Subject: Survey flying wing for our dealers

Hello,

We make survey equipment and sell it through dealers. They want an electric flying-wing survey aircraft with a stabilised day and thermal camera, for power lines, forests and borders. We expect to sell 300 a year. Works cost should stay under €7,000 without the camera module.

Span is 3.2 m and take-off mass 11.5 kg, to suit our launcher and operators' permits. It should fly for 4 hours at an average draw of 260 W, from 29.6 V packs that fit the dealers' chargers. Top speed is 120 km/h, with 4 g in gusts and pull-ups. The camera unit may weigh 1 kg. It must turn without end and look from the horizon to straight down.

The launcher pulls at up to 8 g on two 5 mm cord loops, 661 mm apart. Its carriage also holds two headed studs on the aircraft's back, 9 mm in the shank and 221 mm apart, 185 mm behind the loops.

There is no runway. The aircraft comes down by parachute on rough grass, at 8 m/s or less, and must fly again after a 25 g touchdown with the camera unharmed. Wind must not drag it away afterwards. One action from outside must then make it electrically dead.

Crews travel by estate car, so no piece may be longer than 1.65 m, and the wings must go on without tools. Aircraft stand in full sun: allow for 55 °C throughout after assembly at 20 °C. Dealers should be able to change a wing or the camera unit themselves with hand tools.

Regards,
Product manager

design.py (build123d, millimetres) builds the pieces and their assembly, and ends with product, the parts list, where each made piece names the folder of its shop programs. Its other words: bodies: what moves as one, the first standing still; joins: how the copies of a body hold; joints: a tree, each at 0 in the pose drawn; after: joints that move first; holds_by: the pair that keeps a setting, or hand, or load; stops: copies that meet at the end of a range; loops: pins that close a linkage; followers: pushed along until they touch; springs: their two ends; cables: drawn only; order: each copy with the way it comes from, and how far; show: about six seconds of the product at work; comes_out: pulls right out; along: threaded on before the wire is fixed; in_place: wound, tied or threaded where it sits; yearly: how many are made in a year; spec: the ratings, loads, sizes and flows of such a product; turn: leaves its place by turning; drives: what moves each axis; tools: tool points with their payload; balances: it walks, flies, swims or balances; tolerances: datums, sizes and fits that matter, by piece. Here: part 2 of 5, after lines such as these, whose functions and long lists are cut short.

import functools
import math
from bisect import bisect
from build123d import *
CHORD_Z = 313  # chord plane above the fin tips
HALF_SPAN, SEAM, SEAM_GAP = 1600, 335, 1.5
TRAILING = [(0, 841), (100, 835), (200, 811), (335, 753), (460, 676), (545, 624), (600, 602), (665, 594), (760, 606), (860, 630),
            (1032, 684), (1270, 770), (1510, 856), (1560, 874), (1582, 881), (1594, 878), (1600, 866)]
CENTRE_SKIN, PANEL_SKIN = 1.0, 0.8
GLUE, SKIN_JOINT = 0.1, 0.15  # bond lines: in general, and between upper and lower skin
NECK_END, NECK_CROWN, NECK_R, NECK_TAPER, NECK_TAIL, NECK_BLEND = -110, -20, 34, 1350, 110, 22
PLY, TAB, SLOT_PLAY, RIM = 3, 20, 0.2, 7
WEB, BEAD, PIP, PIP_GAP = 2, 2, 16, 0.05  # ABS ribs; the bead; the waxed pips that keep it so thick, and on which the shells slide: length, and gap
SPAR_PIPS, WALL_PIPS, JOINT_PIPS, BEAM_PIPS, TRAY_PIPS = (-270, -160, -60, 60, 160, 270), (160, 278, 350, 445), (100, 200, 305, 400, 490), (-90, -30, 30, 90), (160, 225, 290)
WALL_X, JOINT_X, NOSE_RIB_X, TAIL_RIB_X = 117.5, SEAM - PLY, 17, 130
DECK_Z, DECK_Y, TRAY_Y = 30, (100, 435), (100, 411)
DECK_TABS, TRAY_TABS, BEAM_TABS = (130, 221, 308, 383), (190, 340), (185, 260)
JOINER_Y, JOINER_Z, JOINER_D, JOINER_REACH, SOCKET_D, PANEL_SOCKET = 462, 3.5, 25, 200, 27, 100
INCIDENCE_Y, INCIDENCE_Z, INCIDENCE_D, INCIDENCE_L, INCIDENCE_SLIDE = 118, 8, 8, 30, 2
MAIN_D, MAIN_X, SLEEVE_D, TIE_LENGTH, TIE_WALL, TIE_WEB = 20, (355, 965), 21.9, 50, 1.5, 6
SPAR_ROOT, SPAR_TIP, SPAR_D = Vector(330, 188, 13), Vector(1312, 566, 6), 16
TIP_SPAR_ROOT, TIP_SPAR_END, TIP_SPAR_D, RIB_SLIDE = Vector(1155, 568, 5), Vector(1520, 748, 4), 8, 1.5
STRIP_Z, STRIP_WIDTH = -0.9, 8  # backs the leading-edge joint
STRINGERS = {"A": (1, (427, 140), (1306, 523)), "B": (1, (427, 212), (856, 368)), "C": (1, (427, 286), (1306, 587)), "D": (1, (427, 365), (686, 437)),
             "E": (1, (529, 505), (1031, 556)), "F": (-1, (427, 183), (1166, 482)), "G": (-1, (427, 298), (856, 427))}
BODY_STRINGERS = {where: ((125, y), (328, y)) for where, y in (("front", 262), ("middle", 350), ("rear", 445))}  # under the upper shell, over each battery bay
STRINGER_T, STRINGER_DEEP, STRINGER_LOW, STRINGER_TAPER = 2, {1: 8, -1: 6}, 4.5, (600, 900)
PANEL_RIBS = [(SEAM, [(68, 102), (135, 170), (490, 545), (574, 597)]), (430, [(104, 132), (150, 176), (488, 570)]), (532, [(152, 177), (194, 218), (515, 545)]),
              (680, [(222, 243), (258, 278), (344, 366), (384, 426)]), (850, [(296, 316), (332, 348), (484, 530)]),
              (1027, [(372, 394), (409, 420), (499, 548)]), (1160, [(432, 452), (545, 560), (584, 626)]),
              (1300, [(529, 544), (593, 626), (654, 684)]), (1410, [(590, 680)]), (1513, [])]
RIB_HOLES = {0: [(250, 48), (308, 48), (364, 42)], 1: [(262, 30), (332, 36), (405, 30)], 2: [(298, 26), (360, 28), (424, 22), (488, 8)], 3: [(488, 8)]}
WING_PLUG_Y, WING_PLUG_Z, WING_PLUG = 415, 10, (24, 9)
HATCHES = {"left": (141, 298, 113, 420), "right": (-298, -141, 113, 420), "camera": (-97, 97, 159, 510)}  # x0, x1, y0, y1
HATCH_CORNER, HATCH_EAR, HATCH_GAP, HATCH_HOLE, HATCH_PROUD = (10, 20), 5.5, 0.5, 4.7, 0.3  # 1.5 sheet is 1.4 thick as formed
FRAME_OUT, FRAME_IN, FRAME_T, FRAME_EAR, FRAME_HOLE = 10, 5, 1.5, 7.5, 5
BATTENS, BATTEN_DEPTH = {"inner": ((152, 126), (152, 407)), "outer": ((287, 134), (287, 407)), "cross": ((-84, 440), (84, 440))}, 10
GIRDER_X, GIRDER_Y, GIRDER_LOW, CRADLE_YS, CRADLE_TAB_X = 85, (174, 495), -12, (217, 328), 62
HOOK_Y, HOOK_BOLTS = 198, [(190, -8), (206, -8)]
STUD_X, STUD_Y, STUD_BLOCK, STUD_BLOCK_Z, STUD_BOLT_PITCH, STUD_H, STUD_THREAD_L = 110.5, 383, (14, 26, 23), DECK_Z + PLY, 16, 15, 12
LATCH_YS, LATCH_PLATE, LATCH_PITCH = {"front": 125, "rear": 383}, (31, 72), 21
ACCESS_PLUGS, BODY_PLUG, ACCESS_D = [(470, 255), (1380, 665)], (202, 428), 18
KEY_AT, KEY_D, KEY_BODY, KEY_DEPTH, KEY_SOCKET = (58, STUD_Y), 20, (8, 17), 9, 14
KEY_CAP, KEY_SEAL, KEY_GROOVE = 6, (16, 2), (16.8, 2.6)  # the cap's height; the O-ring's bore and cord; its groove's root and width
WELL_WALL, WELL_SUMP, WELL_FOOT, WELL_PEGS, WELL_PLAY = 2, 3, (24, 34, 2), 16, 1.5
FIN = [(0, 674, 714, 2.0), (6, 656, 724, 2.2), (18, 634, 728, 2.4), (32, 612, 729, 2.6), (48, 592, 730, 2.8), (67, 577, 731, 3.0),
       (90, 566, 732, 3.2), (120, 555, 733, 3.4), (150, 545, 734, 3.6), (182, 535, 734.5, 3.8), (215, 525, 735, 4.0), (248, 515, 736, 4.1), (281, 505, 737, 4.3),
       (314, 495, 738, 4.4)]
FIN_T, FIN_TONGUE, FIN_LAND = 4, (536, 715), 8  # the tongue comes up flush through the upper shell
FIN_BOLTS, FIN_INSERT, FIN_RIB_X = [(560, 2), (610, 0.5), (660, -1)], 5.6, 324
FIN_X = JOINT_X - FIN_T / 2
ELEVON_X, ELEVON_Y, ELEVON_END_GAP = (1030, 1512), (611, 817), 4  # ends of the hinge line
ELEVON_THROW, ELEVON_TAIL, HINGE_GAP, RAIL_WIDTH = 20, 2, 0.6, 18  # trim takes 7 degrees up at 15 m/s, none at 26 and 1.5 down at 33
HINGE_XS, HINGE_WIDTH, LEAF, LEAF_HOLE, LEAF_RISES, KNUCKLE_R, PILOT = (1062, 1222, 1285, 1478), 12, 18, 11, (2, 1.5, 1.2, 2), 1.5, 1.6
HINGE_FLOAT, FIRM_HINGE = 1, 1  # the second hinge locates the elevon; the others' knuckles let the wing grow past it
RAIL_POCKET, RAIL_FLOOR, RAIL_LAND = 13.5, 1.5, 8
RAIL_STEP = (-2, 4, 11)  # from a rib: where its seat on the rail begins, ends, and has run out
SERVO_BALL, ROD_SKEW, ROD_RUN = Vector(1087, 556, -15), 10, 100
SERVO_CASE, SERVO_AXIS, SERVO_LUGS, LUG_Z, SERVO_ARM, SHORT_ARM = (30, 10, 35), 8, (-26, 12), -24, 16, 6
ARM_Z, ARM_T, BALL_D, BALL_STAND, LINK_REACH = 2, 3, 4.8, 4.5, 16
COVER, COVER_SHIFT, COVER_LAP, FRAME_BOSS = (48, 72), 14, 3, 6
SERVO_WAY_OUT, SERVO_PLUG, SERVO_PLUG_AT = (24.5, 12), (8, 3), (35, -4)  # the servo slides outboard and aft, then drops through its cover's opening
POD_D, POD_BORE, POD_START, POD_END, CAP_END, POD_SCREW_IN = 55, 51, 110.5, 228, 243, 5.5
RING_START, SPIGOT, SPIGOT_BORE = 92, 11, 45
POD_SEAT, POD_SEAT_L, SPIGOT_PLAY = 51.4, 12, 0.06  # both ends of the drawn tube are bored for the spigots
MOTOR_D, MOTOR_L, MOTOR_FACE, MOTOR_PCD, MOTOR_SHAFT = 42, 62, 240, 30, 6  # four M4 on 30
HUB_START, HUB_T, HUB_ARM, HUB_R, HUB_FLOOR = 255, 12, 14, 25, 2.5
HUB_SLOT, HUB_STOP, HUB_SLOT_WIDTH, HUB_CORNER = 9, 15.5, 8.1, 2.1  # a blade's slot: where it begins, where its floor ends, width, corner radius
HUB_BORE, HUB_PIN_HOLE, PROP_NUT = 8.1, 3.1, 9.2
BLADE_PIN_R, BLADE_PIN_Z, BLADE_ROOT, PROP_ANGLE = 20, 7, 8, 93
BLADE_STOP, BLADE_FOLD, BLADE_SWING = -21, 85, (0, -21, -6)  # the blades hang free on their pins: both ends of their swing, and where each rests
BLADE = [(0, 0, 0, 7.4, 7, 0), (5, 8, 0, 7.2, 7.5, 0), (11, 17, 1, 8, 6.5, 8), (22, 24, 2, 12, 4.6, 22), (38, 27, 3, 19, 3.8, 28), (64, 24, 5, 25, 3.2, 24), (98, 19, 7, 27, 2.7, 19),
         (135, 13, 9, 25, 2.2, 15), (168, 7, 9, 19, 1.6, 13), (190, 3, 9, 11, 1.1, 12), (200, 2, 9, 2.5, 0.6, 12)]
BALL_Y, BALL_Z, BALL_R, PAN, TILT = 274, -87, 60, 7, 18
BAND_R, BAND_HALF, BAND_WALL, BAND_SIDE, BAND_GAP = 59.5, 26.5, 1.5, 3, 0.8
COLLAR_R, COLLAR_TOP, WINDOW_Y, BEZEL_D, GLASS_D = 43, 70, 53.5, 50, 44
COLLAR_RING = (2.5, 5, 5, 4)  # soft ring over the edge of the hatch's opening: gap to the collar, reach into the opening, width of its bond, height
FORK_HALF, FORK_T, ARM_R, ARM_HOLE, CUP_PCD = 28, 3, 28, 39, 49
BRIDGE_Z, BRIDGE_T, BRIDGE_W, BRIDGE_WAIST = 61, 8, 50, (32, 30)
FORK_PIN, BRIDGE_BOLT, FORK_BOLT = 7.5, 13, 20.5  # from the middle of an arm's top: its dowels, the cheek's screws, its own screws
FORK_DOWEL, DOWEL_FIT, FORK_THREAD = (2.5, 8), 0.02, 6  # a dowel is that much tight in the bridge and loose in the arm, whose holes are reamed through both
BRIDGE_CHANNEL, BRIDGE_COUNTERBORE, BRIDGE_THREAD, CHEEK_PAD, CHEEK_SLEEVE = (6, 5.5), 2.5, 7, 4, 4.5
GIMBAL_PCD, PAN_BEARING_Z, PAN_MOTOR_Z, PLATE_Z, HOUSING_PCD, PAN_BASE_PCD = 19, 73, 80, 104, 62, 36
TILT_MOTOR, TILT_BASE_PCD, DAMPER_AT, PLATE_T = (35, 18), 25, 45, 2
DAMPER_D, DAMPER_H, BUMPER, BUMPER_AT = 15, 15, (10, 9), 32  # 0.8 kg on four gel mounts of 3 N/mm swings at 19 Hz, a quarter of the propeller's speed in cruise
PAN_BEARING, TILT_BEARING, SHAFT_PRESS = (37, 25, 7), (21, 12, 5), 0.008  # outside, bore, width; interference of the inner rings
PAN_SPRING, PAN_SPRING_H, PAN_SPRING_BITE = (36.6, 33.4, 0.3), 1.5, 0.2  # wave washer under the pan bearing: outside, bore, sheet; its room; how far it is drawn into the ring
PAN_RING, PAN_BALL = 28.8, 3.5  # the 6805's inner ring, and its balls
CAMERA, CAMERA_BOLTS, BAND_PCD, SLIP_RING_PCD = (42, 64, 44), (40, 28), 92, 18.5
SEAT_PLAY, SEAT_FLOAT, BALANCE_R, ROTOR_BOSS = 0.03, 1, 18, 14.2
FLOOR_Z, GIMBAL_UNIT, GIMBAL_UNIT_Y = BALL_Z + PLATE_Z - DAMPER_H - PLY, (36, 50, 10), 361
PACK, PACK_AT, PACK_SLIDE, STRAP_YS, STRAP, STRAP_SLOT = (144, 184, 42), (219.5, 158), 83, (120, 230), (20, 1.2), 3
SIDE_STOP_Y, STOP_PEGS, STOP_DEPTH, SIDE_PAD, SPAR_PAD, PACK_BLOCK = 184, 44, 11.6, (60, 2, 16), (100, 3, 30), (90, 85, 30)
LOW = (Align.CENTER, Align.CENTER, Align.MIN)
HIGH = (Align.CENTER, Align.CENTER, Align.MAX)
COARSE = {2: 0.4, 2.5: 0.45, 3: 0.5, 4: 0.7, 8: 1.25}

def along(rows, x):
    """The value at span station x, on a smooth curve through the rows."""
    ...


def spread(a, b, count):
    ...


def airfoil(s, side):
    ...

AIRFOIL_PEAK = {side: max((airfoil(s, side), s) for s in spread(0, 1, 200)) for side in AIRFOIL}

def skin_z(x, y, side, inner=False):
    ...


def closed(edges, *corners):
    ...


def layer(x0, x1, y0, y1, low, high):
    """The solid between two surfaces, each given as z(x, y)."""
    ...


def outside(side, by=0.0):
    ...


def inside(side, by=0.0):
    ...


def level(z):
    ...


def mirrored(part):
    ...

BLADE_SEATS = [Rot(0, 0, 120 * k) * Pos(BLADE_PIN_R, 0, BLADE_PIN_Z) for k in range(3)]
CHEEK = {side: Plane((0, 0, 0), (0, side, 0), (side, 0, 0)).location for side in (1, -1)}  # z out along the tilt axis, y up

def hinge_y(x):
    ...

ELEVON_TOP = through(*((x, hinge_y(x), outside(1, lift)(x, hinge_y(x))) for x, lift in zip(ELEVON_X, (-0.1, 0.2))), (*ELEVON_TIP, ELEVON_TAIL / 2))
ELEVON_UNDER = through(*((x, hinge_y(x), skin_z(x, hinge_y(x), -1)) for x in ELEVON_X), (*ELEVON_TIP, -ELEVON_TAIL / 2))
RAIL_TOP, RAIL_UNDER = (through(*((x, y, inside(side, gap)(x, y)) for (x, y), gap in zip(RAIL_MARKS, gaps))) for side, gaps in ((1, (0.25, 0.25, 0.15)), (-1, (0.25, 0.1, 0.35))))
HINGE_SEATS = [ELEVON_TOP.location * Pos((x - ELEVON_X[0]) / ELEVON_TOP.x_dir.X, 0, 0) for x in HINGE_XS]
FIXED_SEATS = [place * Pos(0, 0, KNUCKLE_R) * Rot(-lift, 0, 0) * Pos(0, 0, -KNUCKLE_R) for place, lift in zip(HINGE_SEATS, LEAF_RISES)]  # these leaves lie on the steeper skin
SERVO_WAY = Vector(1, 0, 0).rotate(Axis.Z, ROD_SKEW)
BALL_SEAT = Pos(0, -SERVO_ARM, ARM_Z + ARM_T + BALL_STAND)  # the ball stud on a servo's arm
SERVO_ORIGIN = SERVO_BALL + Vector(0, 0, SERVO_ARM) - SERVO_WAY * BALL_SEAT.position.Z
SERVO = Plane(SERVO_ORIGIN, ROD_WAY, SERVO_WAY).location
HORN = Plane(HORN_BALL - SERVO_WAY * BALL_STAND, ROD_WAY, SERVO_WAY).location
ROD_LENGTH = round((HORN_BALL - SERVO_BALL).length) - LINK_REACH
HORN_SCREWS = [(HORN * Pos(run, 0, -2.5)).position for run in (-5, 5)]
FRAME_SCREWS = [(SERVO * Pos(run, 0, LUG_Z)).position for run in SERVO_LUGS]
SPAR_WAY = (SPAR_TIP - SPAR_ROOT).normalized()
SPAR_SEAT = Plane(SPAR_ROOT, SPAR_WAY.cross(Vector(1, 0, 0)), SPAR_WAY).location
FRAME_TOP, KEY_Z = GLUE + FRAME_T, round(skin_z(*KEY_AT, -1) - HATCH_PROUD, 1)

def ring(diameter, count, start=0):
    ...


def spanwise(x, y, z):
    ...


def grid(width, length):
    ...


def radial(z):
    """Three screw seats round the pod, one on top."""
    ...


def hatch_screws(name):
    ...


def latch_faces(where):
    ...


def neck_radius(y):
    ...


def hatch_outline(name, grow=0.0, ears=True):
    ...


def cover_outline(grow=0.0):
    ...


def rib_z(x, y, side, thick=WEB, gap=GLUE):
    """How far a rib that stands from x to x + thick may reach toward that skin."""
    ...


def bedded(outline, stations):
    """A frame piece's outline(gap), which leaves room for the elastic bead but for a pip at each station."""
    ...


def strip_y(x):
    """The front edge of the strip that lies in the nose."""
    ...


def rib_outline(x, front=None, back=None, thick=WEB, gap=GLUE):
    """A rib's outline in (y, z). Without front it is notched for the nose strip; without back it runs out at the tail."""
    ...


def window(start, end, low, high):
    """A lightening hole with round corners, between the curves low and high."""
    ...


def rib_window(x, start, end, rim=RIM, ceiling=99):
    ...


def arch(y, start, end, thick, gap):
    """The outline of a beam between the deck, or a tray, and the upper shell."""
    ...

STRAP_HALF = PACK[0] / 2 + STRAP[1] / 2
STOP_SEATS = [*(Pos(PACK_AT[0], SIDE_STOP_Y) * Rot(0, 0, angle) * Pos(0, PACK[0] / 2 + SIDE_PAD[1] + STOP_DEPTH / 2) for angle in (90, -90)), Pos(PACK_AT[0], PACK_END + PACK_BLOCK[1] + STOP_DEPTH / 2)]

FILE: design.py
def make_battery_tray():
    middle = (WALL_X + PLY + JOINT_X) / 2
    with BuildPart() as tray:
        with BuildSketch():
            with Locations((middle, sum(TRAY_Y) / 2)):
                Rectangle(JOINT_X - WALL_X - PLY, TRAY_Y[1] - TRAY_Y[0])
            with Locations(*[(middle, y) for y in TRAY_TABS]):
                Rectangle(JOINT_X - WALL_X + PLY, TAB)
            for x, y, width, length in [(PACK_AT[0], 126, 104, 26), (PACK_AT[0], 236, 104, 112), (190, 384, 100, 28), (310, 288, 22, 70)]:
                with Locations((x, y)):
                    RectangleRounded(width, length, 6, mode=Mode.SUBTRACT)
            with Locations(*[(PACK_AT[0] + k * STRAP_HALF, y) for k in (1, -1) for y in STRAP_YS]):
                SlotOverall(STRAP[0] + 4, STRAP_SLOT, rotation=90, mode=Mode.SUBTRACT)
            with Locations(*[(x, PACK_AT[1]) for x in BEAM_TABS]):
                Rectangle(TAB + SLOT_PLAY, PLY + SLOT_PLAY, mode=Mode.SUBTRACT)
            with Locations(*[place * Pos(k * STOP_PEGS / 2, 0) for place in STOP_SEATS for k in (1, -1)]):
                Circle(1.5, mode=Mode.SUBTRACT)
        extrude(amount=PLY)
    return tray.part


def make_tray_beam():
    """It stands between the tray and the upper shell, and takes the pack's weight when the aircraft lands on its back."""
    with BuildPart() as beam:
        with BuildSketch():
            add(bedded(lambda gap: arch(PACK_AT[1] - PLY / 2, WALL_X + PLY, JOINT_X, PLY, gap), TRAY_PIPS))
            with Locations(*[(x, DECK_Z + PLY) for x in BEAM_TABS]):
                Rectangle(TAB, 2 * PLY)
        extrude(amount=PLY)
    return beam.part


def nose_strip(start, end):
    with BuildPart() as strip:
        with BuildSketch():
            with BuildLine():
                front, back = (Spline(*[(x, strip_y(x) + aft) for x in spread(start, end, round((end - start) / 24))]) for aft in (0, STRIP_WIDTH))
                Line(front @ 0, back @ 0)
                Line(front @ 1, back @ 1)
            make_face()
        extrude(amount=PLY)
    return strip.part


def make_centre_nose_strip():
    return nose_strip(NECK_R + 6, SEAM - 0.1)


def make_panel_nose_strip():
    return nose_strip(SEAM + 0.1, PANEL_RIBS[-1][0] + 20)


def on_line(start, end, x):
    start, end = Vector(start), Vector(end)
    return start + (end - start) * ((x - start.X) / (end.X - start.X))


def stringer_depth(side, x):
    start, end = STRINGER_TAPER
    return STRINGER_DEEP[side] + (STRINGER_LOW - STRINGER_DEEP[side]) * min(max((x - start) / (end - start), 0), 1)


def stiffener(side, start, end, depth, gap=GLUE):
    """A strip that stands on edge inside that skin, from start to end; its x runs along it."""
    start, run = Vector(start), Vector(end) - Vector(start)
    faces = [run.normalized().rotate(Axis.Z, angle) * STRINGER_T / 2 for angle in (90, -90)]
    spots = [start + run * u for u in spread(0, 1, max(6, round(run.length / 30)))]
    foot_z = lambda at: min(abs(skin_z(at.X + face.X, at.Y + face.Y, side, True)) for face in faces) - gap
    with BuildPart() as strip:
        with BuildSketch():
            with BuildLine():
                foot, free = (Spline(*[((at - start).length, side * (foot_z(at) - k * depth(at.X))) for at in spots]) for k in (0, 1))
                Line(foot @ 0, free @ 0)
                Line(foot @ 1, free @ 1)
            make_face()
        extrude(amount=STRINGER_T)
    return strip.part


def stringer(letter):
    side, start, end = STRINGERS[letter]
    return stiffener(side, start, end, lambda x: stringer_depth(side, x))


def make_stringer_a():
    return stringer("A")


def make_stringer_b():
    return stringer("B")


def make_stringer_c():
    return stringer("C")


def make_stringer_d():
    return stringer("D")


def make_stringer_e():
    return stringer("E")


def make_stringer_f():
    return stringer("F")


def make_stringer_g():
    return stringer("G")


def body_stringer(where):
    return stiffener(1, *BODY_STRINGERS[where], lambda x: STRINGER_DEEP[1])


def make_front_body_stringer():
    return body_stringer("front")


def make_middle_body_stringer():
    return body_stringer("middle")


def make_rear_body_stringer():
    return body_stringer("rear")


def rail_front(x):
    return hinge_y(x) - (HINGE_GAP + RAIL_WIDTH) * SWEEP_STRETCH


def rail_seat(x):
    """The corners of a step in the swept rail's front edge, on which the square end of the rib at x is bonded."""
    start, end, back = (x + by for by in RAIL_STEP)
    return (start, rail_front(start)), (end, rail_front(start)), (back, rail_front(back))


def rail_face(x):
    """That step's face, as a plane in the rib's sketch."""
    start, end = (on_plane(RAIL_TOP, *corner) for corner in rail_seat(x)[:2])
    normal = RAIL_TOP.z_dir.cross(end - start)
    return Plane((start.Y - GLUE, start.Z, 0), z_dir=(normal.Y, normal.Z, 0))


def panel_rib(number):
    x, windows = PANEL_RIBS[number]
    thick = PLY if x == SEAM else WEB
    at_rail, middle = ELEVON_X[0] < x < ELEVON_X[1], x + thick / 2
    with BuildPart() as rib:
        with BuildSketch():
            add(rib_outline(x, back=hinge_y(x) if at_rail else None, thick=thick))
            if at_rail:
                split(bisect_by=rail_face(x), keep=Keep.BOTTOM)
            for start, end in windows:
                add(rib_window(x, start, end, 6 if x < 800 else 4.5), mode=Mode.SUBTRACT)
            for y, d in RIB_HOLES.get(number, []):
                with Locations((y, (rib_z(x, y, 1) + rib_z(x, y, -1)) / 2)):
                    Circle(d / 2, mode=Mode.SUBTRACT)
            for start, end, d, bonded in ((SPAR_ROOT, SPAR_TIP, SPAR_D, 0), (TIP_SPAR_ROOT, TIP_SPAR_END, TIP_SPAR_D, 7)):  # these tubes pass at a slant
                if start.X < x < end.X:
                    at, run = on_line(start, end, middle), (end - start).normalized()
                    with Locations((at.Y, at.Z)):
                        SlotCenterToCenter(d * (1 / run.X - 1) + thick * run.Y / run.X + (0 if number == bonded else RIB_SLIDE), d + 2 * GLUE, mode=Mode.SUBTRACT)
            for side, start, end in STRINGERS.values():
                if start[0] < x < end[0]:
                    y, slope = on_line(start, end, middle).Y, (end[1] - start[1]) / (end[0] - start[0])
                    with Locations((y, rib_z(x, y, side))):
                        Rectangle((STRINGER_T + 2 * SLOT_PLAY) * math.hypot(1, slope) + thick * slope, 2 * (stringer_depth(side, x) + 0.8), mode=Mode.SUBTRACT)
            if x < MAIN_X[1]:
                with Locations((JOINER_Y, JOINER_Z)):
                    Circle((SOCKET_D if x < SEAM + PANEL_SOCKET else MAIN_D) / 2 + GLUE, mode=Mode.SUBTRACT)
            if x == SEAM:
                with Locations((WING_PLUG_Y, WING_PLUG_Z)):
                    Rectangle(WING_PLUG[0] + SLOT_PLAY, WING_PLUG[1] + SLOT_PLAY, mode=Mode.SUBTRACT)
                for spots, d in [([(INCIDENCE_Y, INCIDENCE_Z)], INCIDENCE_D + 2 * GLUE), (HOOK_BOLTS, 8), (FIN_BOLTS, 10.5)]:
                    with Locations(*spots):
                        Circle(d / 2, mode=Mode.SUBTRACT)
        extrude(amount=thick)
    return rib.part


def make_left_spar_tie():
    """Two sleeves and a web: it hands the swept tube's load on to the main spar."""
    end = MAIN_X[1]
    swept = [on_line(SPAR_ROOT, SPAR_TIP, x) for x in (end - TIE_LENGTH, end)]
    sleeves = [(spanwise(end - TIE_LENGTH / 2, JOINER_Y, JOINER_Z), MAIN_D), (Plane((swept[0] + swept[1]) / 2, z_dir=SPAR_WAY).location, SPAR_D)]
    with BuildPart() as tie:
        with BuildSketch(Plane.XY.offset((JOINER_Z + swept[1].Z) / 2)):
            Polygon((swept[0].X + 4, swept[0].Y), (end - 4, swept[1].Y), (end - 4, JOINER_Y), (swept[0].X + 4, JOINER_Y), align=None)
        extrude(amount=TIE_WEB / 2, both=True)
        for place, d in sleeves:
            with Locations(place):
                Cylinder(d / 2 + GLUE + TIE_WALL, TIE_LENGTH)
                Cylinder(d / 2 + GLUE, TIE_LENGTH + 10, mode=Mode.SUBTRACT)
    return tie.part


def make_right_spar_tie():
    return mirrored(make_left_spar_tie())


def make_spar_tube():
    with BuildPart() as spar:
        add(tube(SPAR_D, SPAR_D - 2, round((SPAR_TIP - SPAR_ROOT).length)))
        split(bisect_by=Plane(SPAR_SEAT.inverse() * Plane.YZ.offset(SEAM + GLUE).location))
    return spar.part


def make_root_rib():
    return panel_rib(0)


def make_rib_a():
    return panel_rib(1)


def make_rib_b():
    return panel_rib(2)


def make_rib_c():
    return panel_rib(3)


def make_rib_d():
    return panel_rib(4)


def make_rib_e():
    return panel_rib(5)


def make_rib_f():
    return panel_rib(6)


def make_rib_g():
    return panel_rib(7)


def make_rib_h():
    return panel_rib(8)


def make_rib_i():
    return panel_rib(9)


# ================================================================ hatches, fins and fittings
def hatch_layer(name, low, high):
    x0, x1, y0, y1 = HATCHES[name]
    return layer(x0 - 14, x1 + 14, y0 - 14, y1 + 14, low, high)


def trimmed(solid, outline):
    """What lies of a solid over and under an outline."""
    with BuildPart() as part:
        extrude(outline, 150, dir=(0, 0, 1), both=True)
        add(solid, mode=Mode.INTERSECT)
    return part.part


def hatch_blank(name):
    """The hatch, seen from below."""
    with BuildSketch() as outline:
        add(hatch_outline(name))
        with Locations(*hatch_screws(name)):
            Circle(HATCH_HOLE / 2, mode=Mode.SUBTRACT)
        if name == "camera":
            with Locations((0, BALL_Y)):
                Circle(COLLAR_R + sum(COLLAR_RING[:2]), mode=Mode.SUBTRACT)
            with Locations(KEY_AT):
                Circle(KEY_D / 2 + WELL_WALL + WELL_PLAY, mode=Mode.SUBTRACT)
    return outline.sketch


@functools.cache
def hatch(name):
    return trimmed(hatch_layer(name, outside(-1, HATCH_PROUD), inside(-1, GLUE)), hatch_blank(name))


def make_left_hatch():
    return hatch("left")


def make_right_hatch():
    return mirrored(hatch("left"))


def make_camera_hatch():
    return hatch("camera")


def batten(name):
    return stiffener(-1, *BATTENS[name], lambda x: BATTEN_DEPTH, 2 * GLUE)


def make_inner_batten():
    return batten("inner")


def make_outer_batten():
    return batten("outer")


def make_cross_batten():
    return batten("cross")


def make_collar_ring():
    """Bonded inside the camera hatch, it catches the ball's collar when the parachute opens; drawn as fitted."""
    gap, reach, land, high = COLLAR_RING
    with BuildSketch() as outline:
        with Locations((0, BALL_Y)):
            Circle(COLLAR_R + gap + reach + land)
            Circle(COLLAR_R + gap, mode=Mode.SUBTRACT)
    return trimmed(hatch_layer("camera", inside(-1, 2 * GLUE), inside(-1, 2 * GLUE + high)), outline.sketch)


DAMPERS = [Pos(0, BALL_Y, FLOOR_Z + PLY) * place for place in grid(2 * DAMPER_AT, 2 * DAMPER_AT)]


def make_cradle_girder():
    """One of two that carry the camera from screw to screw of its hatch."""
    (front, back), (start, end), top = GIRDER_Y, (CRADLE_YS[0], CRADLE_YS[1] + PLY), FLOOR_Z + PLY
    belly = lambda y: rib_z(GIRDER_X, y, -1) + GLUE
    with BuildPart() as girder:
        with BuildSketch():
            with BuildLine():
                foot = Spline(*[(y, belly(y)) for y in spread(front, back, 10)])
                Polyline(foot @ 1, (back, GIRDER_LOW - 6), (JOINER_Y - 20, GIRDER_LOW), (end, top), (end, FLOOR_Z), (start, FLOOR_Z), (start, top), (front, GIRDER_LOW), foot @ 0)
            make_face()
            for window_y in [(228, 268), (280, 320)]:
                add(window(*window_y, lambda y: belly(y) + 9, lambda y: FLOOR_Z - 9), mode=Mode.SUBTRACT)
        extrude(amount=WEB)
    return girder.part


def make_cradle_beam():
    with BuildPart() as beam:
        with BuildSketch():
            with Locations((0, FLOOR_Z)):
                Rectangle(2 * GIRDER_X, 18, align=(Align.CENTER, Align.MAX))
            with Locations((CRADLE_TAB_X, FLOOR_Z), (-CRADLE_TAB_X, FLOOR_Z)):
                Rectangle(TAB, 2 * PLY)
        extrude(amount=PLY)
    return beam.part


def make_cradle_floor():
    """The camera's dampers stand on it, and the gimbal controller hangs under its tongue.."""
    start, end = CRADLE_YS[0], CRADLE_YS[1] + PLY
    with BuildPart() as floor:
        with BuildSketch():
            add(block(-GIRDER_X - WEB, GIRDER_X + WEB, start + GLUE, end - GLUE))
            add(block(-GIMBAL_UNIT[0] / 2, GIMBAL_UNIT[0] / 2, end - 10, GIMBAL_UNIT_Y + GIMBAL_UNIT[1] / 2, 3))
            for side in (1, -1):
                add(block(side * 66 - 12, side * 66 + 12, BALL_Y - 32, BALL_Y + 32, 6), mode=Mode.SUBTRACT)
            with Locations(*[(side * CRADLE_TAB_X, y + PLY / 2) for side in (1, -1) for y in CRADLE_YS]):
                Rectangle(TAB + SLOT_PLAY, PLY + SLOT_PLAY, mode=Mode.SUBTRACT)
            with Locations((0, BALL_Y)):
                Circle(HOUSING_PCD / 2 + 6, mode=Mode.SUBTRACT)
                with Locations(*grid(2 * DAMPER_AT, 2 * DAMPER_AT)):
                    Circle(2.25, mode=Mode.SUBTRACT)
        extrude(amount=PLY)
    return floor.part


def hatch_frame_blank(name):
    """The flange behind a hatch's opening, seen from below."""
    with BuildSketch() as flange:
        add(hatch_outline(name, FRAME_OUT, False))
        add(hatch_outline(name, -FRAME_IN, False), mode=Mode.SUBTRACT)
        with Locations(*hatch_screws(name)):
            Circle(FRAME_EAR)
            Circle(FRAME_HOLE / 2, mode=Mode.SUBTRACT)
    return flange.sketch


@functools.cache
def hatch_frame(name):
    return trimmed(hatch_layer(name, inside(-1, GLUE), inside(-1, FRAME_TOP)), hatch_frame_blank(name))


def make_left_hatch_frame():
    return hatch_frame("left")


def make_right_hatch_frame():
    return mirrored(hatch_frame("left"))


def make_camera_hatch_frame():
    return hatch_frame("camera")


def aerofoil(chord, thick):
    """A symmetric section with its nose at the origin and its blunt tail toward +y."""
    half = lambda u: min(0.5, thick / 4) * u + (thick - min(0.6, thick / 3)) / 2 * airfoil(u * u, 1) / AIRFOIL_PEAK[1][0]
    points = [Vector(math.copysign(half(abs(u)), u), chord * u * u) for u in spread(-1, 1, 16)]
    return closed([Edge.make_spline(points, parameters=spread(0, 1, 16))], points[-1], points[0])


def make_fin():
    sections = [aerofoil(back - front, thick).moved(Pos(0, front, z - CHORD_Z)) for z, front, back, thick in FIN]
    belly = lambda y: skin_z(FIN_X - FIN_T / 2, y, -1) - 0.3
    with BuildPart() as fin:
        add(Solid.make_loft(sections))
        with BuildSketch(Plane.YZ):  # the root follows the belly
            with BuildLine():
                root = Spline(*[(y, belly(y)) for y in spread(FIN[-1][1] - 5, FIN[-1][2] + 5, 8)])
                Polyline(root @ 1, ((root @ 1).X, 10), ((root @ 0).X, 10), root @ 0)
            make_face()
        extrude(amount=FIN_T, both=True, mode=Mode.SUBTRACT)
        with BuildSketch(Plane.YZ):  # tongue
            front, back = FIN_TONGUE
            with BuildLine():
                crown = Spline(*[(y, skin_z(JOINT_X, y, 1)) for y in spread(front + FIN_LAND, back, 6)])
                sole = Spline(*[(y, belly(y) - 1.5) for y in spread(front, back, 6)])
                Polyline(crown @ 0, (front, (crown @ 0).Y), sole @ 0)
                Line(crown @ 1, sole @ 1)
            make_face()
            with Locations(*FIN_BOLTS):
                Circle(FIN_INSERT / 2, mode=Mode.SUBTRACT)
        extrude(amount=FIN_T / 2, both=True)
    return fin.part

def make_launch_hook():
    belly = round(skin_z(JOINT_X, HOOK_Y, -1))
    with BuildPart() as hook:
        with BuildSketch() as outline:
            Polygon(*[(HOOK_Y + y, z) for y, z in [(-13, -2), (-13, belly), (-4, belly - 11), (8, belly - 11), (8, belly - 7), (0, belly - 7), (0, belly - 1), (13, belly + 1), (13, -2)]], align=None)
            fillet(outline.vertices(), 1.5)
            with Locations(*HOOK_BOLTS):
                Circle(1.5, mode=Mode.SUBTRACT)  # M3
        extrude(amount=PLY)
    return hook.part


def tap_hole(d, depth):
    """A blind thread from z = 0 down, with its core hole and the drill's point."""
    core = (d - COARSE[d]) / 2
    deep = depth + 3 * COARSE[d]
    with BuildPart() as hole:
        with BuildSketch(Plane.XZ):
            Polygon((0, 0), (0, -deep - 0.6 * core), (core, -deep), (core, -depth), (d / 2, -depth), (d / 2, 0), align=None)
        revolve()
    return hole.part


STUD_BOLTS = [Pos(STUD_BLOCK[0] / 2, k * STUD_BOLT_PITCH / 2, STUD_BLOCK[2] / 2) * Rot(0, 90, 0) for k in (1, -1)]


def make_stud_block():
    """It stands on the deck between the two stud beams and is screwed to the bay wall.."""
    with BuildPart() as block:
        Box(*STUD_BLOCK, align=LOW)
        fillet(block.edges().filter_by(Axis.Z), 1)
        with Locations((0, 0, STUD_BLOCK[2])):
            add(tap_hole(4, STUD_THREAD_L), mode=Mode.SUBTRACT)
        with Locations(*STUD_BOLTS):
            Cylinder(2, STUD_BLOCK[0], align=HIGH, mode=Mode.SUBTRACT)  # M4
    return block.part


def turned(*profile, edge=0.3):
    """A turned body from its half section (r, z); square outside corners are chamfered."""
    with BuildPart() as body:
        with BuildSketch(Plane.XZ) as section:
            Polygon(*profile, align=None)
            turn = math.copysign(1, sum(a[0] * b[1] - b[0] * a[1] for a, b in zip(profile, profile[1:] + profile[:1])))
            for k, corner in enumerate(profile):
                before, after = Vector(corner) - Vector(profile[k - 1]), Vector(profile[(k + 1) % len(profile)]) - Vector(corner)
                if edge and corner[0] and before.normalized().cross(after.normalized()).Z * turn > 0.99:
                    chamfer(section.vertices().sort_by_distance(corner)[0], edge)
        revolve()
    return body.part


def make_launch_stud():
    with BuildPart() as stud:
        add(turned((0, 0), (4.5, 0), (4.5, STUD_H - 3), (8, STUD_H - 3), (8, STUD_H), (0, STUD_H)))
        Hole(2.25)
    return stud.part


def make_latch_plate():
    with BuildPart() as plate:
        with BuildSketch() as outline:
            width, length = LATCH_PLATE
            Polygon((width / 2, -6), (width / 2, 6), (4, length / 2), (-4, length / 2), (-width / 2, 6), (-width / 2, -6), (-4, -length / 2), (4, -length / 2), align=None)
            fillet(outline.vertices(), 4)
            with GridLocations(LATCH_PITCH, 0, 2, 1):
                Circle(1.7, mode=Mode.SUBTRACT)
        extrude(amount=1)
    return plate.part


def latch_block(where):
    face = latch_faces(where)[1]
    with BuildPart() as block:
        with Locations((SEAM + LATCH_PITCH / 2, face.position.Y, face.position.Z)):
            Box(LATCH_PITCH - 2 * PLY - 2 * GLUE, 16, 17)
        split(bisect_by=Plane(face), keep=Keep.BOTTOM)
        with Locations(face):
            Cylinder(2, 30, mode=Mode.SUBTRACT)
    return block.part


def make_left_front_latch_block():
    return latch_block("front")


def make_left_rear_latch_block():
    return latch_block("rear")


def make_right_front_latch_block():
    return mirrored(latch_block("front"))


def make_right_rear_latch_block():
    return mirrored(latch_block("rear"))


def make_access_plug():
    return turned((0, 0.9), (12.5, 0.9), (12.5, 0), (ACCESS_D / 2 - 0.3, 0), (ACCESS_D / 2 - 0.3, -2), (ACCESS_D / 2 - 1.5, -2), (ACCESS_D / 2 - 1.5, -0.3), (0, -0.3), edge=0)


def make_key_well():
    """It stands on the deck, under the stud beams, and reaches through the camera hatch."""
    r, floor, foot = KEY_D / 2, -KEY_DEPTH - WELL_SUMP, KEY_Z - DECK_Z
    back = -KEY_DEPTH - KEY_SOCKET + 3
    with BuildPart() as well:
        add(turned((r + WELL_WALL, 0), (r + WELL_WALL, foot), (r, foot), (r, back), (0, back), (0, floor), (r, floor), (r, -1.5), (r + 0.6, 0), edge=0))
        with BuildSketch(Plane.XY.offset(foot)):
            RectangleRounded(*WELL_FOOT[:2], 3)
        extrude(amount=WELL_FOOT[2])
        Box(KEY_BODY[0] + SLOT_PLAY, KEY_BODY[1] + SLOT_PLAY, -back, align=HIGH, mode=Mode.SUBTRACT)
        with BuildSketch(Plane.YZ):  # way out for the leads
            with Locations((0, back)):
                RectangleRounded(KEY_BODY[1], 32, 4, align=(Align.CENTER, Align.MAX))
        extrude(amount=KEY_D, mode=Mode.SUBTRACT)
        with Locations(spanwise(0, 0, floor + 1.5)):  # drains, below the socket's mouth
            Cylinder(1.25, 2 * KEY_D, mode=Mode.SUBTRACT)
        with Locations(*[(k * WELL_PEGS / 2, 0, foot) for k in (1, -1)]):
            Cylinder(1.4, PLY, align=HIGH)
    return well.part


def make_key_socket():
    with BuildPart() as socket:
        with Locations((0, 0, -KEY_DEPTH)):
            Box(*KEY_BODY, KEY_SOCKET, align=HIGH)
            Box(KEY_BODY[0] - 2, KEY_BODY[1] - 2, 9, align=HIGH, mode=Mode.SUBTRACT)
    return socket.part


def make_isolator_key():
    """Its cap lies flush in the well and seals it, with a grip for two fingers or a lanyard.."""
    r, root, (top, under) = KEY_D / 2 - 0.15, KEY_GROOVE[0] / 2, ((k * KEY_GROOVE[1] - KEY_CAP) / 2 for k in (1, -1))
    with BuildPart() as key:
        add(turned((0, 0), (r, 0), (r, top), (root, top), (root, under), (r, under), (r, -KEY_CAP), (0, -KEY_CAP), edge=0.2))
        with Locations((0, 0, -KEY_CAP)):
            Box(*KEY_BODY, KEY_DEPTH - KEY_CAP, align=HIGH)
            Box(KEY_BODY[0] - 1.98, KEY_BODY[1] - 1.98, KEY_DEPTH - KEY_CAP + 8.5, align=HIGH)
        with BuildSketch(Plane.YZ):
            with Locations((0, 3.5)):
                RectangleRounded(15, 9, 1)
            with Locations((0, 4.5)):
                Circle(1.5, mode=Mode.SUBTRACT)
        extrude(amount=1.5, both=True)
    return key.part


def make_key_seal():
    with BuildPart() as seal:
        Torus(sum(KEY_SEAL) / 2, KEY_SEAL[1] / 2)
    return seal.part


def make_battery_stop():
    with BuildPart() as stop:
        Box(64, STOP_DEPTH, 2, align=HIGH)
        with BuildSketch(Plane.XY.offset(-2)):
            with Locations((0, -STOP_DEPTH / 2)):
                Rectangle(64, 2.2, align=(Align.CENTER, Align.MIN))
            with GridLocations(31, 0, 3, 1):
                Rectangle(2, STOP_DEPTH)
        extrude(amount=-18, taper=1)
        with GridLocations(STOP_PEGS, 0, 2, 1):
            Cylinder(1.4, PLY, align=LOW)
    return stop.part


def foam(width, length, height):  # drawn as fitted
    with BuildPart() as pad:
        Box(width, length, height, align=(Align.CENTER, Align.MIN, Align.MAX))
    return pad.part


# ================================================================ elevons
def on_plane(plane, x, y):
    """The point of a plane over (x, y)."""
    normal, origin = plane.z_dir, plane.origin
    return Vector(x, y, origin.Z - (normal.X * (x - origin.X) + normal.Y * (y - origin.Y)) / normal.Z)


def flat_on(plane, x, y):
    at = plane.to_local_coords(on_plane(plane, x, y))
    return at.X, at.Y


def seen_from(plane, place):
    return plane.location.inverse() * place


def plank_corners(top, ends, front, back):
    return [flat_on(top, ends[0], front(ends[0])), flat_on(top, ends[1], front(ends[1])), flat_on(top, ends[1], back(ends[1])), flat_on(top, ends[0], back(ends[0]))]


SWEEP_STRETCH = 1 / ELEVON_TOP.x_dir.X
ELEVON_CORNERS = plank_corners(ELEVON_TOP, (ELEVON_X[0] + ELEVON_END_GAP, ELEVON_X[1] - ELEVON_END_GAP), lambda x: hinge_y(x) + HINGE_GAP * SWEEP_STRETCH, lambda x: along(TRAILING, x))
RAIL_CORNERS = plank_corners(RAIL_TOP, (ELEVON_X[0] - 0.95, ELEVON_X[1] + 0.65), rail_front, lambda x: hinge_y(x) - 0.9 * SWEEP_STRETCH)
RAIL_CORNERS[1:1] = [flat_on(RAIL_TOP, *corner) for x, _ in PANEL_RIBS if ELEVON_X[0] < x < ELEVON_X[1] for corner in rail_seat(x)]
ELEVON_BEVEL = Plane(Pos(0, HINGE_GAP + 0.1, -1) * Rot(ELEVON_THROW + 2 - 90, 0, 0))
HORN_SEATS = [Plane(on_plane(ELEVON_TOP, at.X, at.Y), ELEVON_TOP.x_dir, ELEVON_TOP.z_dir).location for at in HORN_SCREWS]
# Holes from the upper face: place, diameter, depth.
ELEVON_HOLES = [*((seen_from(ELEVON_TOP, place * Pos(0, LEAF_HOLE, 0)), PILOT, depth) for place, depth in zip(HINGE_SEATS, (6.5, 6.5, 6.5, 5.2))), *((seen_from(ELEVON_TOP, place), 2.4, 16) for place in HORN_SEATS)]
RAIL_HOLES = [(seen_from(RAIL_TOP, place * Pos(0, -LEAF_HOLE, 0)), PILOT, 16) for place in FIXED_SEATS]


def rail_pockets():
    """They hollow the rail from below, from hinge to hinge."""
    screws, middle = [place.position.X for place, *_ in RAIL_HOLES], (RAIL_CORNERS[0][1] + RAIL_CORNERS[-1][1]) / 2
    with BuildSketch() as pockets:
        for start, end in zip(screws, screws[1:]):
            add(block(start + RAIL_LAND, end - RAIL_LAND, middle - RAIL_POCKET / 2, middle + RAIL_POCKET / 2, 5))
    return pockets.sketch


def plank(corners, top, under, holes, *bevels):
    with BuildPart() as part:
        with BuildSketch():
            Polygon(*corners, align=None)
        extrude(amount=-18)
        for face in (Plane(seen_from(top, under.location)), *bevels):
            split(bisect_by=face, keep=Keep.TOP)
        for place, d, depth in holes:
            with Locations(place):
                add(turned((0, 2), (d / 2, 2), (d / 2, -depth), (0, -depth - 0.3 * d), edge=0), mode=Mode.SUBTRACT)
    return part.part


def make_left_elevon():
    return plank(ELEVON_CORNERS, ELEVON_TOP, ELEVON_UNDER, ELEVON_HOLES, ELEVON_BEVEL)


def make_right_elevon():
    return mirrored(make_left_elevon())


def make_left_hinge_rail():
    with BuildPart() as rail:
        add(plank(RAIL_CORNERS, RAIL_TOP, RAIL_UNDER, RAIL_HOLES))
        extrude(rail_pockets().moved(Pos(0, 0, -RAIL_FLOOR)), 18, dir=(0, 0, -1), mode=Mode.SUBTRACT)
    return rail.part


def make_right_hinge_rail():
    return mirrored(make_left_hinge_rail())


def hinge_leaf(way, knuckles):
    with BuildPart() as leaf:
        with BuildSketch():
            with Locations((0, way * (LEAF + KNUCKLE_R + 0.3) / 2)):
                Rectangle(HINGE_WIDTH, LEAF - KNUCKLE_R - 0.3)
            fillet(vertices().group_by(Axis.Y)[-1 if way > 0 else 0], 5)
            for x, width in knuckles:
                with Locations((x, way * 1.2)):
                    Rectangle(width, 2.4)
            with Locations((0, way * LEAF_HOLE)):
                Circle(1.2, mode=Mode.SUBTRACT)
        extrude(amount=1)
        for x, width in knuckles:
            with Locations(Pos(x, 0, KNUCKLE_R) * Rot(0, 90, 0)):
                Cylinder(KNUCKLE_R - 0.05, width)
        with Locations(Pos(0, 0, KNUCKLE_R) * Rot(0, 90, 0)):
            Cylinder(0.65 if way > 0 else 0.6, HINGE_WIDTH, mode=Mode.SUBTRACT if way > 0 else Mode.ADD)
    return leaf.part


def make_hinge_fixed_leaf():
    return hinge_leaf(-1, [(-4.3, 3.4), (4.3, 3.4)])


def make_hinge_moving_leaf():
    return hinge_leaf(1, [(0, 5)])


def make_hinge_floating_leaf():
    return hinge_leaf(1, [(0, 5 - 2 * HINGE_FLOAT)])


def make_servo_case():
    length, width, height = SERVO_CASE
    with BuildPart() as case:
        with Locations((SERVO_AXIS - length / 2, 0, 0)):
            Box(length, width, height, align=HIGH)
        chamfer(case.edges().filter_by(Axis.Z), 0.6)
        with BuildSketch(Plane.XZ):
            with Locations((sum(SERVO_LUGS) / 2, LUG_Z)):
                SlotCenterToCenter(SERVO_LUGS[1] - SERVO_LUGS[0], 6)
            with Locations(*[(run, LUG_Z) for run in SERVO_LUGS]):
                Circle(1.25, mode=Mode.SUBTRACT)  # M2.5
        extrude(amount=width / 2, both=True)
        Cylinder(4.5, 1.5, align=LOW)
        Cylinder(2.53, 16, mode=Mode.SUBTRACT)
    return case.part


def make_servo_output():
    with BuildPart() as output:
        with BuildSketch(Plane.XY.offset(ARM_Z)):
            Circle(4.2)
            with Locations((0, -SERVO_ARM / 2)):
                SlotCenterToCenter(SERVO_ARM, 5.5, rotation=90)
            with Locations((0, -SERVO_ARM), (0, -SHORT_ARM)):
                Circle(1, mode=Mode.SUBTRACT)  # M2
        extrude(amount=ARM_T)
        with Locations((0, 0, ARM_Z)):
            Cylinder(2.5, 9.9, align=HIGH)
    return output.part


def make_ball_stud():
    with BuildPart() as stud:
        Sphere(BALL_D / 2)
        with Locations((0, 0, -BALL_STAND)):
            Cylinder(1.1, BALL_STAND - 1, align=LOW)
            Cylinder(1, ARM_T, align=HIGH)  # M2
        with BuildSketch(Plane.XY.offset(-BALL_STAND)):
            RegularPolygon(2, 6, major_radius=False)
        extrude(amount=1.2)
    return stud.part


def make_ball_link():
    with BuildPart() as link:
        Cylinder(3.6, 2.6)
        with Locations(Pos(3, 0, 0) * Rot(0, 90, 0)):
            Cone(1.2, 2.1, 3, align=LOW)
        with Locations(Pos(LINK_REACH, 0, 0) * Rot(0, 90, 0)):
            Cylinder(2.1, LINK_REACH - 6, align=HIGH)
            Cylinder(1.25, 9, align=HIGH, mode=Mode.SUBTRACT)  # M2.5
        Sphere(BALL_D / 2 + 0.02, mode=Mode.SUBTRACT)
    return link.part


def make_pushrod():
    return turned((0, 0), (1.25, 0), (1.25, ROD_LENGTH), (0, ROD_LENGTH))


def make_left_horn():
    with BuildPart() as horn:
        with BuildSketch(Plane(HORN)) as outline:
            Polygon((-10, 16), (-10, 6), (-4, -4), (4, -4), (10, 6), (10, 16), align=None)
            fillet(outline.vertices(), 2.5)
        extrude(amount=-5)
        split(bisect_by=ELEVON_UNDER.offset(-GLUE), keep=Keep.BOTTOM)
        with Locations(HORN):
            Cylinder(1.5, 5, align=HIGH, mode=Mode.SUBTRACT)
        with Locations(*HORN_SEATS):
            Cylinder(0.85, 16.6, align=HIGH, mode=Mode.SUBTRACT)
    return horn.part


def make_right_horn():
    return mirrored(make_left_horn())


FRAME_SEATS = [Pos(at.X, at.Y, round(skin_z(at.X, at.Y - FRAME_BOSS / 2, 1), 1)) for at in FRAME_SCREWS]
SERVO_PLUG_SEAT = SERVO * Pos(SERVO_PLUG_AT[0], (SERVO_CASE[1] - SERVO_PLUG[1]) / 2, SERVO_PLUG_AT[1])


def make_left_servo_frame():
    """It is bonded under the upper skin. The servo's two screws go in from outside, through its bosses."""
    centre, tail = ((SERVO * Pos(run, 0, across)).position for run, across in ((sum(SERVO_LUGS) / 2, -SERVO_CASE[2] / 2), (SERVO_PLUG_AT[0] - 8, SERVO_PLUG_AT[1] - 7)))
    floor = SERVO_ORIGIN.Z + SERVO_CASE[1] / 2
    with BuildSketch() as outline:
        with Locations((tail.X, tail.Y)):
            RectangleRounded(12, 26, 2, rotation=ROD_SKEW)
        with Locations((centre.X, centre.Y)):
            RectangleRounded(26, 47, 3, rotation=ROD_SKEW)
            RectangleRounded(18, 26, 3, rotation=ROD_SKEW, mode=Mode.SUBTRACT)
    with BuildPart() as frame:
        add(trimmed(layer(centre.X - 25, centre.X + 25, centre.Y - 30, centre.Y + 55, level(floor), inside(1, GLUE)), outline.sketch))
        for place in FRAME_SEATS:
            with Locations(place):
                Cylinder(FRAME_BOSS / 2, place.position.Z - floor - 1, align=HIGH)
                Cylinder(1.45, 20, align=HIGH, mode=Mode.SUBTRACT)
    return frame.part


def make_right_servo_frame():
    return mirrored(make_left_servo_frame())


def blister(grow):
    """The fairing over the servo arm, open toward the elevon."""
    with BuildPart() as part:
        with BuildSketch(Plane(SERVO).offset(ARM_Z - 1 - grow)) as outline:
            deep = -SERVO_ARM - 4.6 - grow
            Polygon((-27 - 2 * grow, -5), (-12 - grow / 2, deep), (18 - grow, deep), (18 - grow, -5), align=None)
            fillet(outline.vertices().sort_by(Axis.X)[1], 8)
        extrude(amount=12 + 2 * grow)
        fillet(part.edges().group_by(Axis.Z)[0].filter_by(lambda edge: abs((edge % 0.5).dot(SERVO_WAY)) < 0.1), 1.5 + grow)
    return part.part


def make_left_servo_cover():
    x, y = SERVO_BALL.X, SERVO_BALL.Y + COVER_SHIFT
    with BuildPart() as fairing:
        add(blister(1))
        add(layer(x - 30, x + 30, y - 55, y + 30, outside(-1, 0.5), level(5)), mode=Mode.SUBTRACT)
    with BuildPart() as cover:
        add(trimmed(layer(x - 40, x + 40, y - 50, y + 50, outside(-1, 1), outside(-1, GLUE)), cover_outline()))
        add(trimmed(layer(x - 40, x + 40, y - 50, y + 50, outside(-1, 0.5), outside(-1, -1.6)), cover_outline(-COVER_LAP - 0.5)))  # spigot
        add(fairing.part)
        add(blister(0), mode=Mode.SUBTRACT)
        with Locations(SERVO * BALL_SEAT):  # slit above the rod
            Box(COVER[1], 30, 3.2, align=(Align.MIN, Align.MIN, Align.CENTER), mode=Mode.SUBTRACT)
    return cover.part


def make_right_servo_cover():
    return mirrored(make_left_servo_cover())


# ================================================================ propeller drive
REAR_POD_SCREWS, FRONT_POD_SCREWS = radial(POD_START + POD_SCREW_IN), radial(POD_END - POD_SCREW_IN)
SPIGOT_R = (POD_SEAT - SPIGOT_PLAY) / 2


def make_neck_ring():
    cone = lambda z: round(neck_radius(-z) - CENTRE_SKIN - GLUE, 1)
    with BuildPart() as part:
        add(turned((POD_BORE / 2, RING_START), (cone(RING_START), RING_START), (cone(POD_START), POD_START), (SPIGOT_R, POD_START), (SPIGOT_R, POD_START + SPIGOT),
                   (SPIGOT_BORE / 2, POD_START + SPIGOT), (SPIGOT_BORE / 2, RING_START + 14), (POD_BORE / 2, RING_START + 11)))
        with Locations(*REAR_POD_SCREWS):
            Cylinder(1.25, 8, align=HIGH, mode=Mode.SUBTRACT)  # M2.5
    return part.part


def make_pod():
    seat_r, bore = POD_SEAT / 2, POD_BORE / 2
    with BuildPart() as pod:
        add(turned((seat_r, POD_START), (POD_D / 2, POD_START), (POD_D / 2, POD_END), (seat_r, POD_END), (seat_r, POD_END - POD_SEAT_L), (bore, POD_END - POD_SEAT_L - 0.5),
                   (bore, POD_START + POD_SEAT_L + 0.5), (seat_r, POD_START + POD_SEAT_L), edge=0.4))
        with Locations(*REAR_POD_SCREWS, *FRONT_POD_SCREWS):
            CounterSinkHole(1.35, 2.8, 4, 90)
    return pod.part


MOTOR_BOLTS, CAP_VENTS, VENT_D = ring(MOTOR_PCD, 4), ring(MOTOR_PCD, 4, 45), 9


def make_pod_cap():
    with BuildPart() as cap:
        with BuildSketch(Plane.XZ) as section:
            Polygon((SPIGOT_BORE / 2, POD_END - SPIGOT), (SPIGOT_R - 0.4, POD_END - SPIGOT), (SPIGOT_R, POD_END - SPIGOT + 0.4), (SPIGOT_R, POD_END), (POD_D / 2 - 0.5, POD_END),
                    (POD_D / 2 - 0.5, CAP_END), (8, CAP_END), (8, MOTOR_FACE), (SPIGOT_BORE / 2, MOTOR_FACE), align=None)
            fillet(section.vertices().sort_by_distance((POD_D / 2, CAP_END))[0], 6)
        revolve()
        with Locations((0, 0, CAP_END)):
            with Locations(*MOTOR_BOLTS):
                Hole(2.25, CAP_END - MOTOR_FACE)
            with Locations(*CAP_VENTS):
                Hole(VENT_D / 2, CAP_END - MOTOR_FACE)
        with Locations(*FRONT_POD_SCREWS):
            Cylinder(1.25, 8, align=HIGH, mode=Mode.SUBTRACT)  # M2.5
    return cap.part


def make_motor_stator():
    """Front plate, wound stator and the can round the bell; the mounting face is z = 0."""
    r = MOTOR_D / 2
    with BuildPart() as stator:
        add(turned((3.03, 0), (r, 0), (r, -MOTOR_L), (0, -MOTOR_L), (0, 2 - MOTOR_L), (r - 0.8, 2 - MOTOR_L), (r - 0.8, -6), (6, -6), (6, -11), (16.5, -11), (16.5, 9 - MOTOR_L), (3.03, 9 - MOTOR_L), edge=0))
        with Locations(*MOTOR_BOLTS):
            Hole(2, 6)  # M4
        with Locations(*CAP_VENTS):
            Hole(VENT_D / 2, 6)
        with Locations(*[Pos(0, 0, 2 - MOTOR_L) * place for place in CAP_VENTS]):
            Hole(VENT_D / 2, 2)
    return stator.part


def make_motor_rotor():
    """Bell and shaft; the shaft ends in a knurled drive flange and an M8 stud."""
    r, flange = MOTOR_D / 2 - 1.3, HUB_START - MOTOR_FACE
    end = flange + HUB_T + PROP_NUT + 2
    with BuildPart() as rotor:
        add(turned((0, end), (3, end), (4, end - 1), (4, flange), (7.5, flange), (7.5, flange - 2), (5.5, flange - 8), (MOTOR_SHAFT / 2, flange - 8),
                   (MOTOR_SHAFT / 2, 8.9 - MOTOR_L), (5, 8.9 - MOTOR_L), (5, 6 - MOTOR_L), (16.9, 6 - MOTOR_L), (16.9, -9), (r, -9), (r, 3 - MOTOR_L), (0, 3 - MOTOR_L), edge=0))
        with Locations(*[Pos(0, 0, 6 - MOTOR_L) * place for place in ring(23, 4, 45)]):
            Hole(VENT_D / 2, 3)
    return rotor.part


def hub_outline():
    with BuildSketch() as star:
        with PolarLocations(HUB_R / 2, 3):
            Rectangle(HUB_R, HUB_ARM)
        fillet(star.vertices().sort_by_distance((0, 0, 0))[:3], 5)
        fillet(star.vertices().sort_by_distance((0, 0, 0))[-6:], 1)
    return star.sketch


def make_propeller_hub():
    with BuildPart() as hub:
        extrude(hub_outline(), HUB_T, dir=(0, 0, 1))
        Hole(HUB_BORE / 2)
        for start, floor in ((HUB_SLOT, HUB_FLOOR), (HUB_STOP, 0)):
            with BuildSketch(Plane.XY.offset(floor)):
                with PolarLocations(start + HUB_R / 2, 3):
                    RectangleRounded(HUB_R, HUB_SLOT_WIDTH, HUB_CORNER)
            extrude(amount=HUB_T, mode=Mode.SUBTRACT)
        with Locations(*[place * Rot(90, 0, 0) for place in BLADE_SEATS]):
            Cylinder(HUB_PIN_HOLE / 2, HUB_ARM, mode=Mode.SUBTRACT)
    return hub.part


def make_blade():
    eye = BLADE_PIN_Z - HUB_FLOOR
    with BuildPart() as blade:
        add(Solid.make_loft([aerofoil(chord, thick).moved(Pos(reach, ahead, forward) * Rot(180 + pitch, 0, 0) * Pos(0, -chord / 2, 0) * Rot(0, 90, 0)) for reach, forward, ahead, chord, thick, pitch in BLADE]))
        with BuildSketch(Plane.XZ):
            Circle(eye - 0.1)
            Polygon((-7.5, -eye), (-4, -eye), (0, 0), (0, 3), (-7.5, -1.5), align=None, rotation=BLADE_STOP)  # the heel stops on the hub's floor
        extrude(amount=BLADE_ROOT / 2, both=True)
        Cylinder(1.53, 2 * BLADE_ROOT, rotation=(90, 0, 0), mode=Mode.SUBTRACT)
    return blade.part


# ================================================================ camera ball
ROTOR_BOLTS, CUP_BOLTS, TILT_BASE_BOLTS = ring(GIMBAL_PCD, 4, 45), ring(CUP_PCD, 3, 30), ring(TILT_BASE_PCD, 4, 45)
HOUSING_BOLTS, PAN_BASE_BOLTS, BAND_BOLTS = ring(HOUSING_PCD, 4), ring(PAN_BASE_PCD, 4, 45), ring(BAND_PCD, 3, 180)
SLIP_RING_BOLTS, FORK_PLUG = ring(SLIP_RING_PCD, 3, 270), (9, 10, 4)
FORK_PLUG_SEAT = Pos(0, 51, FORK_HALF + FORK_T)
PLATE_BUSH = Pos(0, 19, 0)  # over the pan motor's lead
BRIDGE_TOP, ARM_OUT, ARM_HALF, TILT_BASE = BRIDGE_Z + BRIDGE_T, FORK_HALF + FORK_T, BRIDGE_W / 2 - 1, BAND_HALF + TILT_MOTOR[1]


def arm_top(reach, z=0):
    """Two places on the line where a fork arm lies against the bridge."""
    return [Pos(k * reach, BRIDGE_Z + BRIDGE_T / 2, z) for k in (1, -1)]


FORK_PINS, BRIDGE_BOLTS, FORK_BOLTS = ([CHEEK[side] * place for side in (1, -1) for place in arm_top(reach, FORK_HALF)] for reach in (FORK_PIN, BRIDGE_BOLT, FORK_BOLT))
DOWEL_DEPTH = FORK_DOWEL[1] - FORK_T + 1.5


def make_camera_plate():
    with BuildPart() as plate:
        with BuildSketch() as outline:
            Circle(HOUSING_PCD / 2 + 6)
            for angle in (45, -45):
                SlotCenterToCenter(2 * math.sqrt(2) * DAMPER_AT, DAMPER_D + 1, rotation=angle)
            fillet(outline.vertices().filter_by(lambda v: abs(math.hypot(v.X, v.Y) - HOUSING_PCD / 2 - 6) < 0.1 and abs(v.Y) > 1), 5)
            Circle(12.5, mode=Mode.SUBTRACT)  # clears the slip ring's flange
            for places, d in [(grid(2 * DAMPER_AT, 2 * DAMPER_AT), 4.5), (HOUSING_BOLTS + PAN_BASE_BOLTS, 3.4), ([PLATE_BUSH], 7)]:
                with Locations(*places):
                    Circle(d / 2, mode=Mode.SUBTRACT)
        extrude(amount=PLATE_T)
    return plate.part


def make_pan_housing():
    """Sliding seat for a 6805 bearing, which floats on a wave washer: the motor alone sets the hub's height.."""
    floor, top, seat_r, lip = PAN_BEARING_Z - PAN_SPRING_H, PAN_BEARING_Z + PAN_BEARING[2], (PAN_BEARING[0] + SEAT_PLAY) / 2, 16.3
    with BuildPart() as housing:
        add(turned((lip, floor - 1.2), (20, floor - 1.2), (26.5, floor + 6), (26.5, PLATE_Z - 4), (35, PLATE_Z - 4), (35, PLATE_Z), (25, PLATE_Z), (25, top), (seat_r, top), (seat_r, floor), (lip, floor)))
        with Locations(*[Pos(0, 0, PLATE_Z) * place for place in HOUSING_BOLTS]):
            Hole(1.5, 4)  # M3
    return housing.part


def make_pan_spring():
    """Three waves, 3.5 high when free.."""
    (outer, bore, sheet), angles = PAN_SPRING, [math.radians(10 * k) for k in range(36)]
    wave = (PAN_SPRING_H + PAN_SPRING_BITE - sheet) / 2
    rims = [Edge.make_spline([(d / 2 * math.cos(a), d / 2 * math.sin(a), wave + wave * math.cos(3 * a)) for a in angles], periodic=True) for d in (bore, outer)]
    with BuildPart() as washer:
        extrude(Face.make_surface_from_curves(*rims), sheet, dir=(0, 0, 1))
    return washer.part


def pan_ball_row(play=0.0):
    with BuildPart() as row:
        with Locations((0, 0, PAN_BEARING[2] / 2)):
            Torus(sum(PAN_BEARING[:2]) / 4, PAN_BALL / 2 + play)
    return row.part


def make_pan_bearing_outer():
    """With its balls.."""
    with BuildPart() as outer:
        add(tube(PAN_BEARING[0], PAN_RING + 0.1, PAN_BEARING[2]))
        add(pan_ball_row())
    return outer.part


def make_pan_bearing_inner():
    with BuildPart() as inner:
        add(tube(PAN_RING, *PAN_BEARING[1:]))
        add(pan_ball_row(0.02), mode=Mode.SUBTRACT)
    return inner.part


def make_pan_hub():  # k5 seat for a 6805 bearing
    seat_r = (PAN_BEARING[1] + SHAFT_PRESS) / 2
    with BuildPart() as hub:
        add(turned((4, BRIDGE_TOP - 1.5), (5.97, BRIDGE_TOP - 1.5), (5.97, BRIDGE_TOP), (14.2, BRIDGE_TOP), (14.2, PAN_BEARING_Z), (seat_r, PAN_BEARING_Z), (seat_r, PAN_MOTOR_Z), (4, PAN_MOTOR_Z)))
        with Locations(*[Pos(0, 0, PAN_MOTOR_Z) * place for place in ROTOR_BOLTS]):
            Hole(1.35, PAN_MOTOR_Z - BRIDGE_TOP)
    return hub.part


def make_fork_bridge():
    with BuildPart() as bridge:
        with BuildSketch(Plane.XY.offset(BRIDGE_Z)):
            RectangleRounded(2 * FORK_HALF, BRIDGE_W, 1)
            with GridLocations(0, BRIDGE_W, 1, 2):
                RectangleRounded(BRIDGE_WAIST[0], BRIDGE_W - BRIDGE_WAIST[1], 5, mode=Mode.SUBTRACT)
        extrude(amount=BRIDGE_T)
        with Locations((0, 0, BRIDGE_TOP)):
            Hole(6, BRIDGE_T)
            Box(2 * FORK_HALF, *BRIDGE_CHANNEL, align=HIGH, mode=Mode.SUBTRACT)  # cable way to both cheeks
        with Locations(*[Pos(0, 0, BRIDGE_Z) * place * Rot(180, 0, 0) for place in ROTOR_BOLTS]):
            CounterBoreHole(1.35, 2.5, BRIDGE_COUNTERBORE, BRIDGE_T)
        with Locations(*BRIDGE_BOLTS):
            add(tap_hole(3, BRIDGE_THREAD), mode=Mode.SUBTRACT)
        with Locations(*FORK_BOLTS):
            add(tap_hole(2.5, FORK_THREAD), mode=Mode.SUBTRACT)
        with Locations(*FORK_PINS):
            r = (FORK_DOWEL[0] - DOWEL_FIT) / 2
            add(turned((0, 0), (0, -DOWEL_DEPTH - 0.6 * r), (r, -DOWEL_DEPTH), (r, 0), edge=0), mode=Mode.SUBTRACT)
    return bridge.part

def make_fork_arm():
    with BuildPart() as arm:
        with BuildSketch():
            Circle(ARM_R)
            add(block(-ARM_HALF, ARM_HALF, 10, BRIDGE_TOP, 1))
            Circle(ARM_HOLE / 2, mode=Mode.SUBTRACT)
            with Locations((0, BRIDGE_TOP)):
                RectangleRounded(8, 26, 3, mode=Mode.SUBTRACT)
            with Locations((0, 41)):
                RectangleRounded(30, 16, 5, mode=Mode.SUBTRACT)
            with Locations(*CUP_BOLTS):
                Circle(1.25, mode=Mode.SUBTRACT)  # M2.5
            for reach, d in ((FORK_PIN, FORK_DOWEL[0] + DOWEL_FIT), (BRIDGE_BOLT, 3.4), (FORK_BOLT, 2.9)):
                with Locations(*arm_top(reach)):
                    Circle(d / 2, mode=Mode.SUBTRACT)
        extrude(amount=FORK_T)
    return arm.part


CUP_R, CUP_FLANGE = ARM_HOLE / 2 - 0.15, ARM_OUT + 2
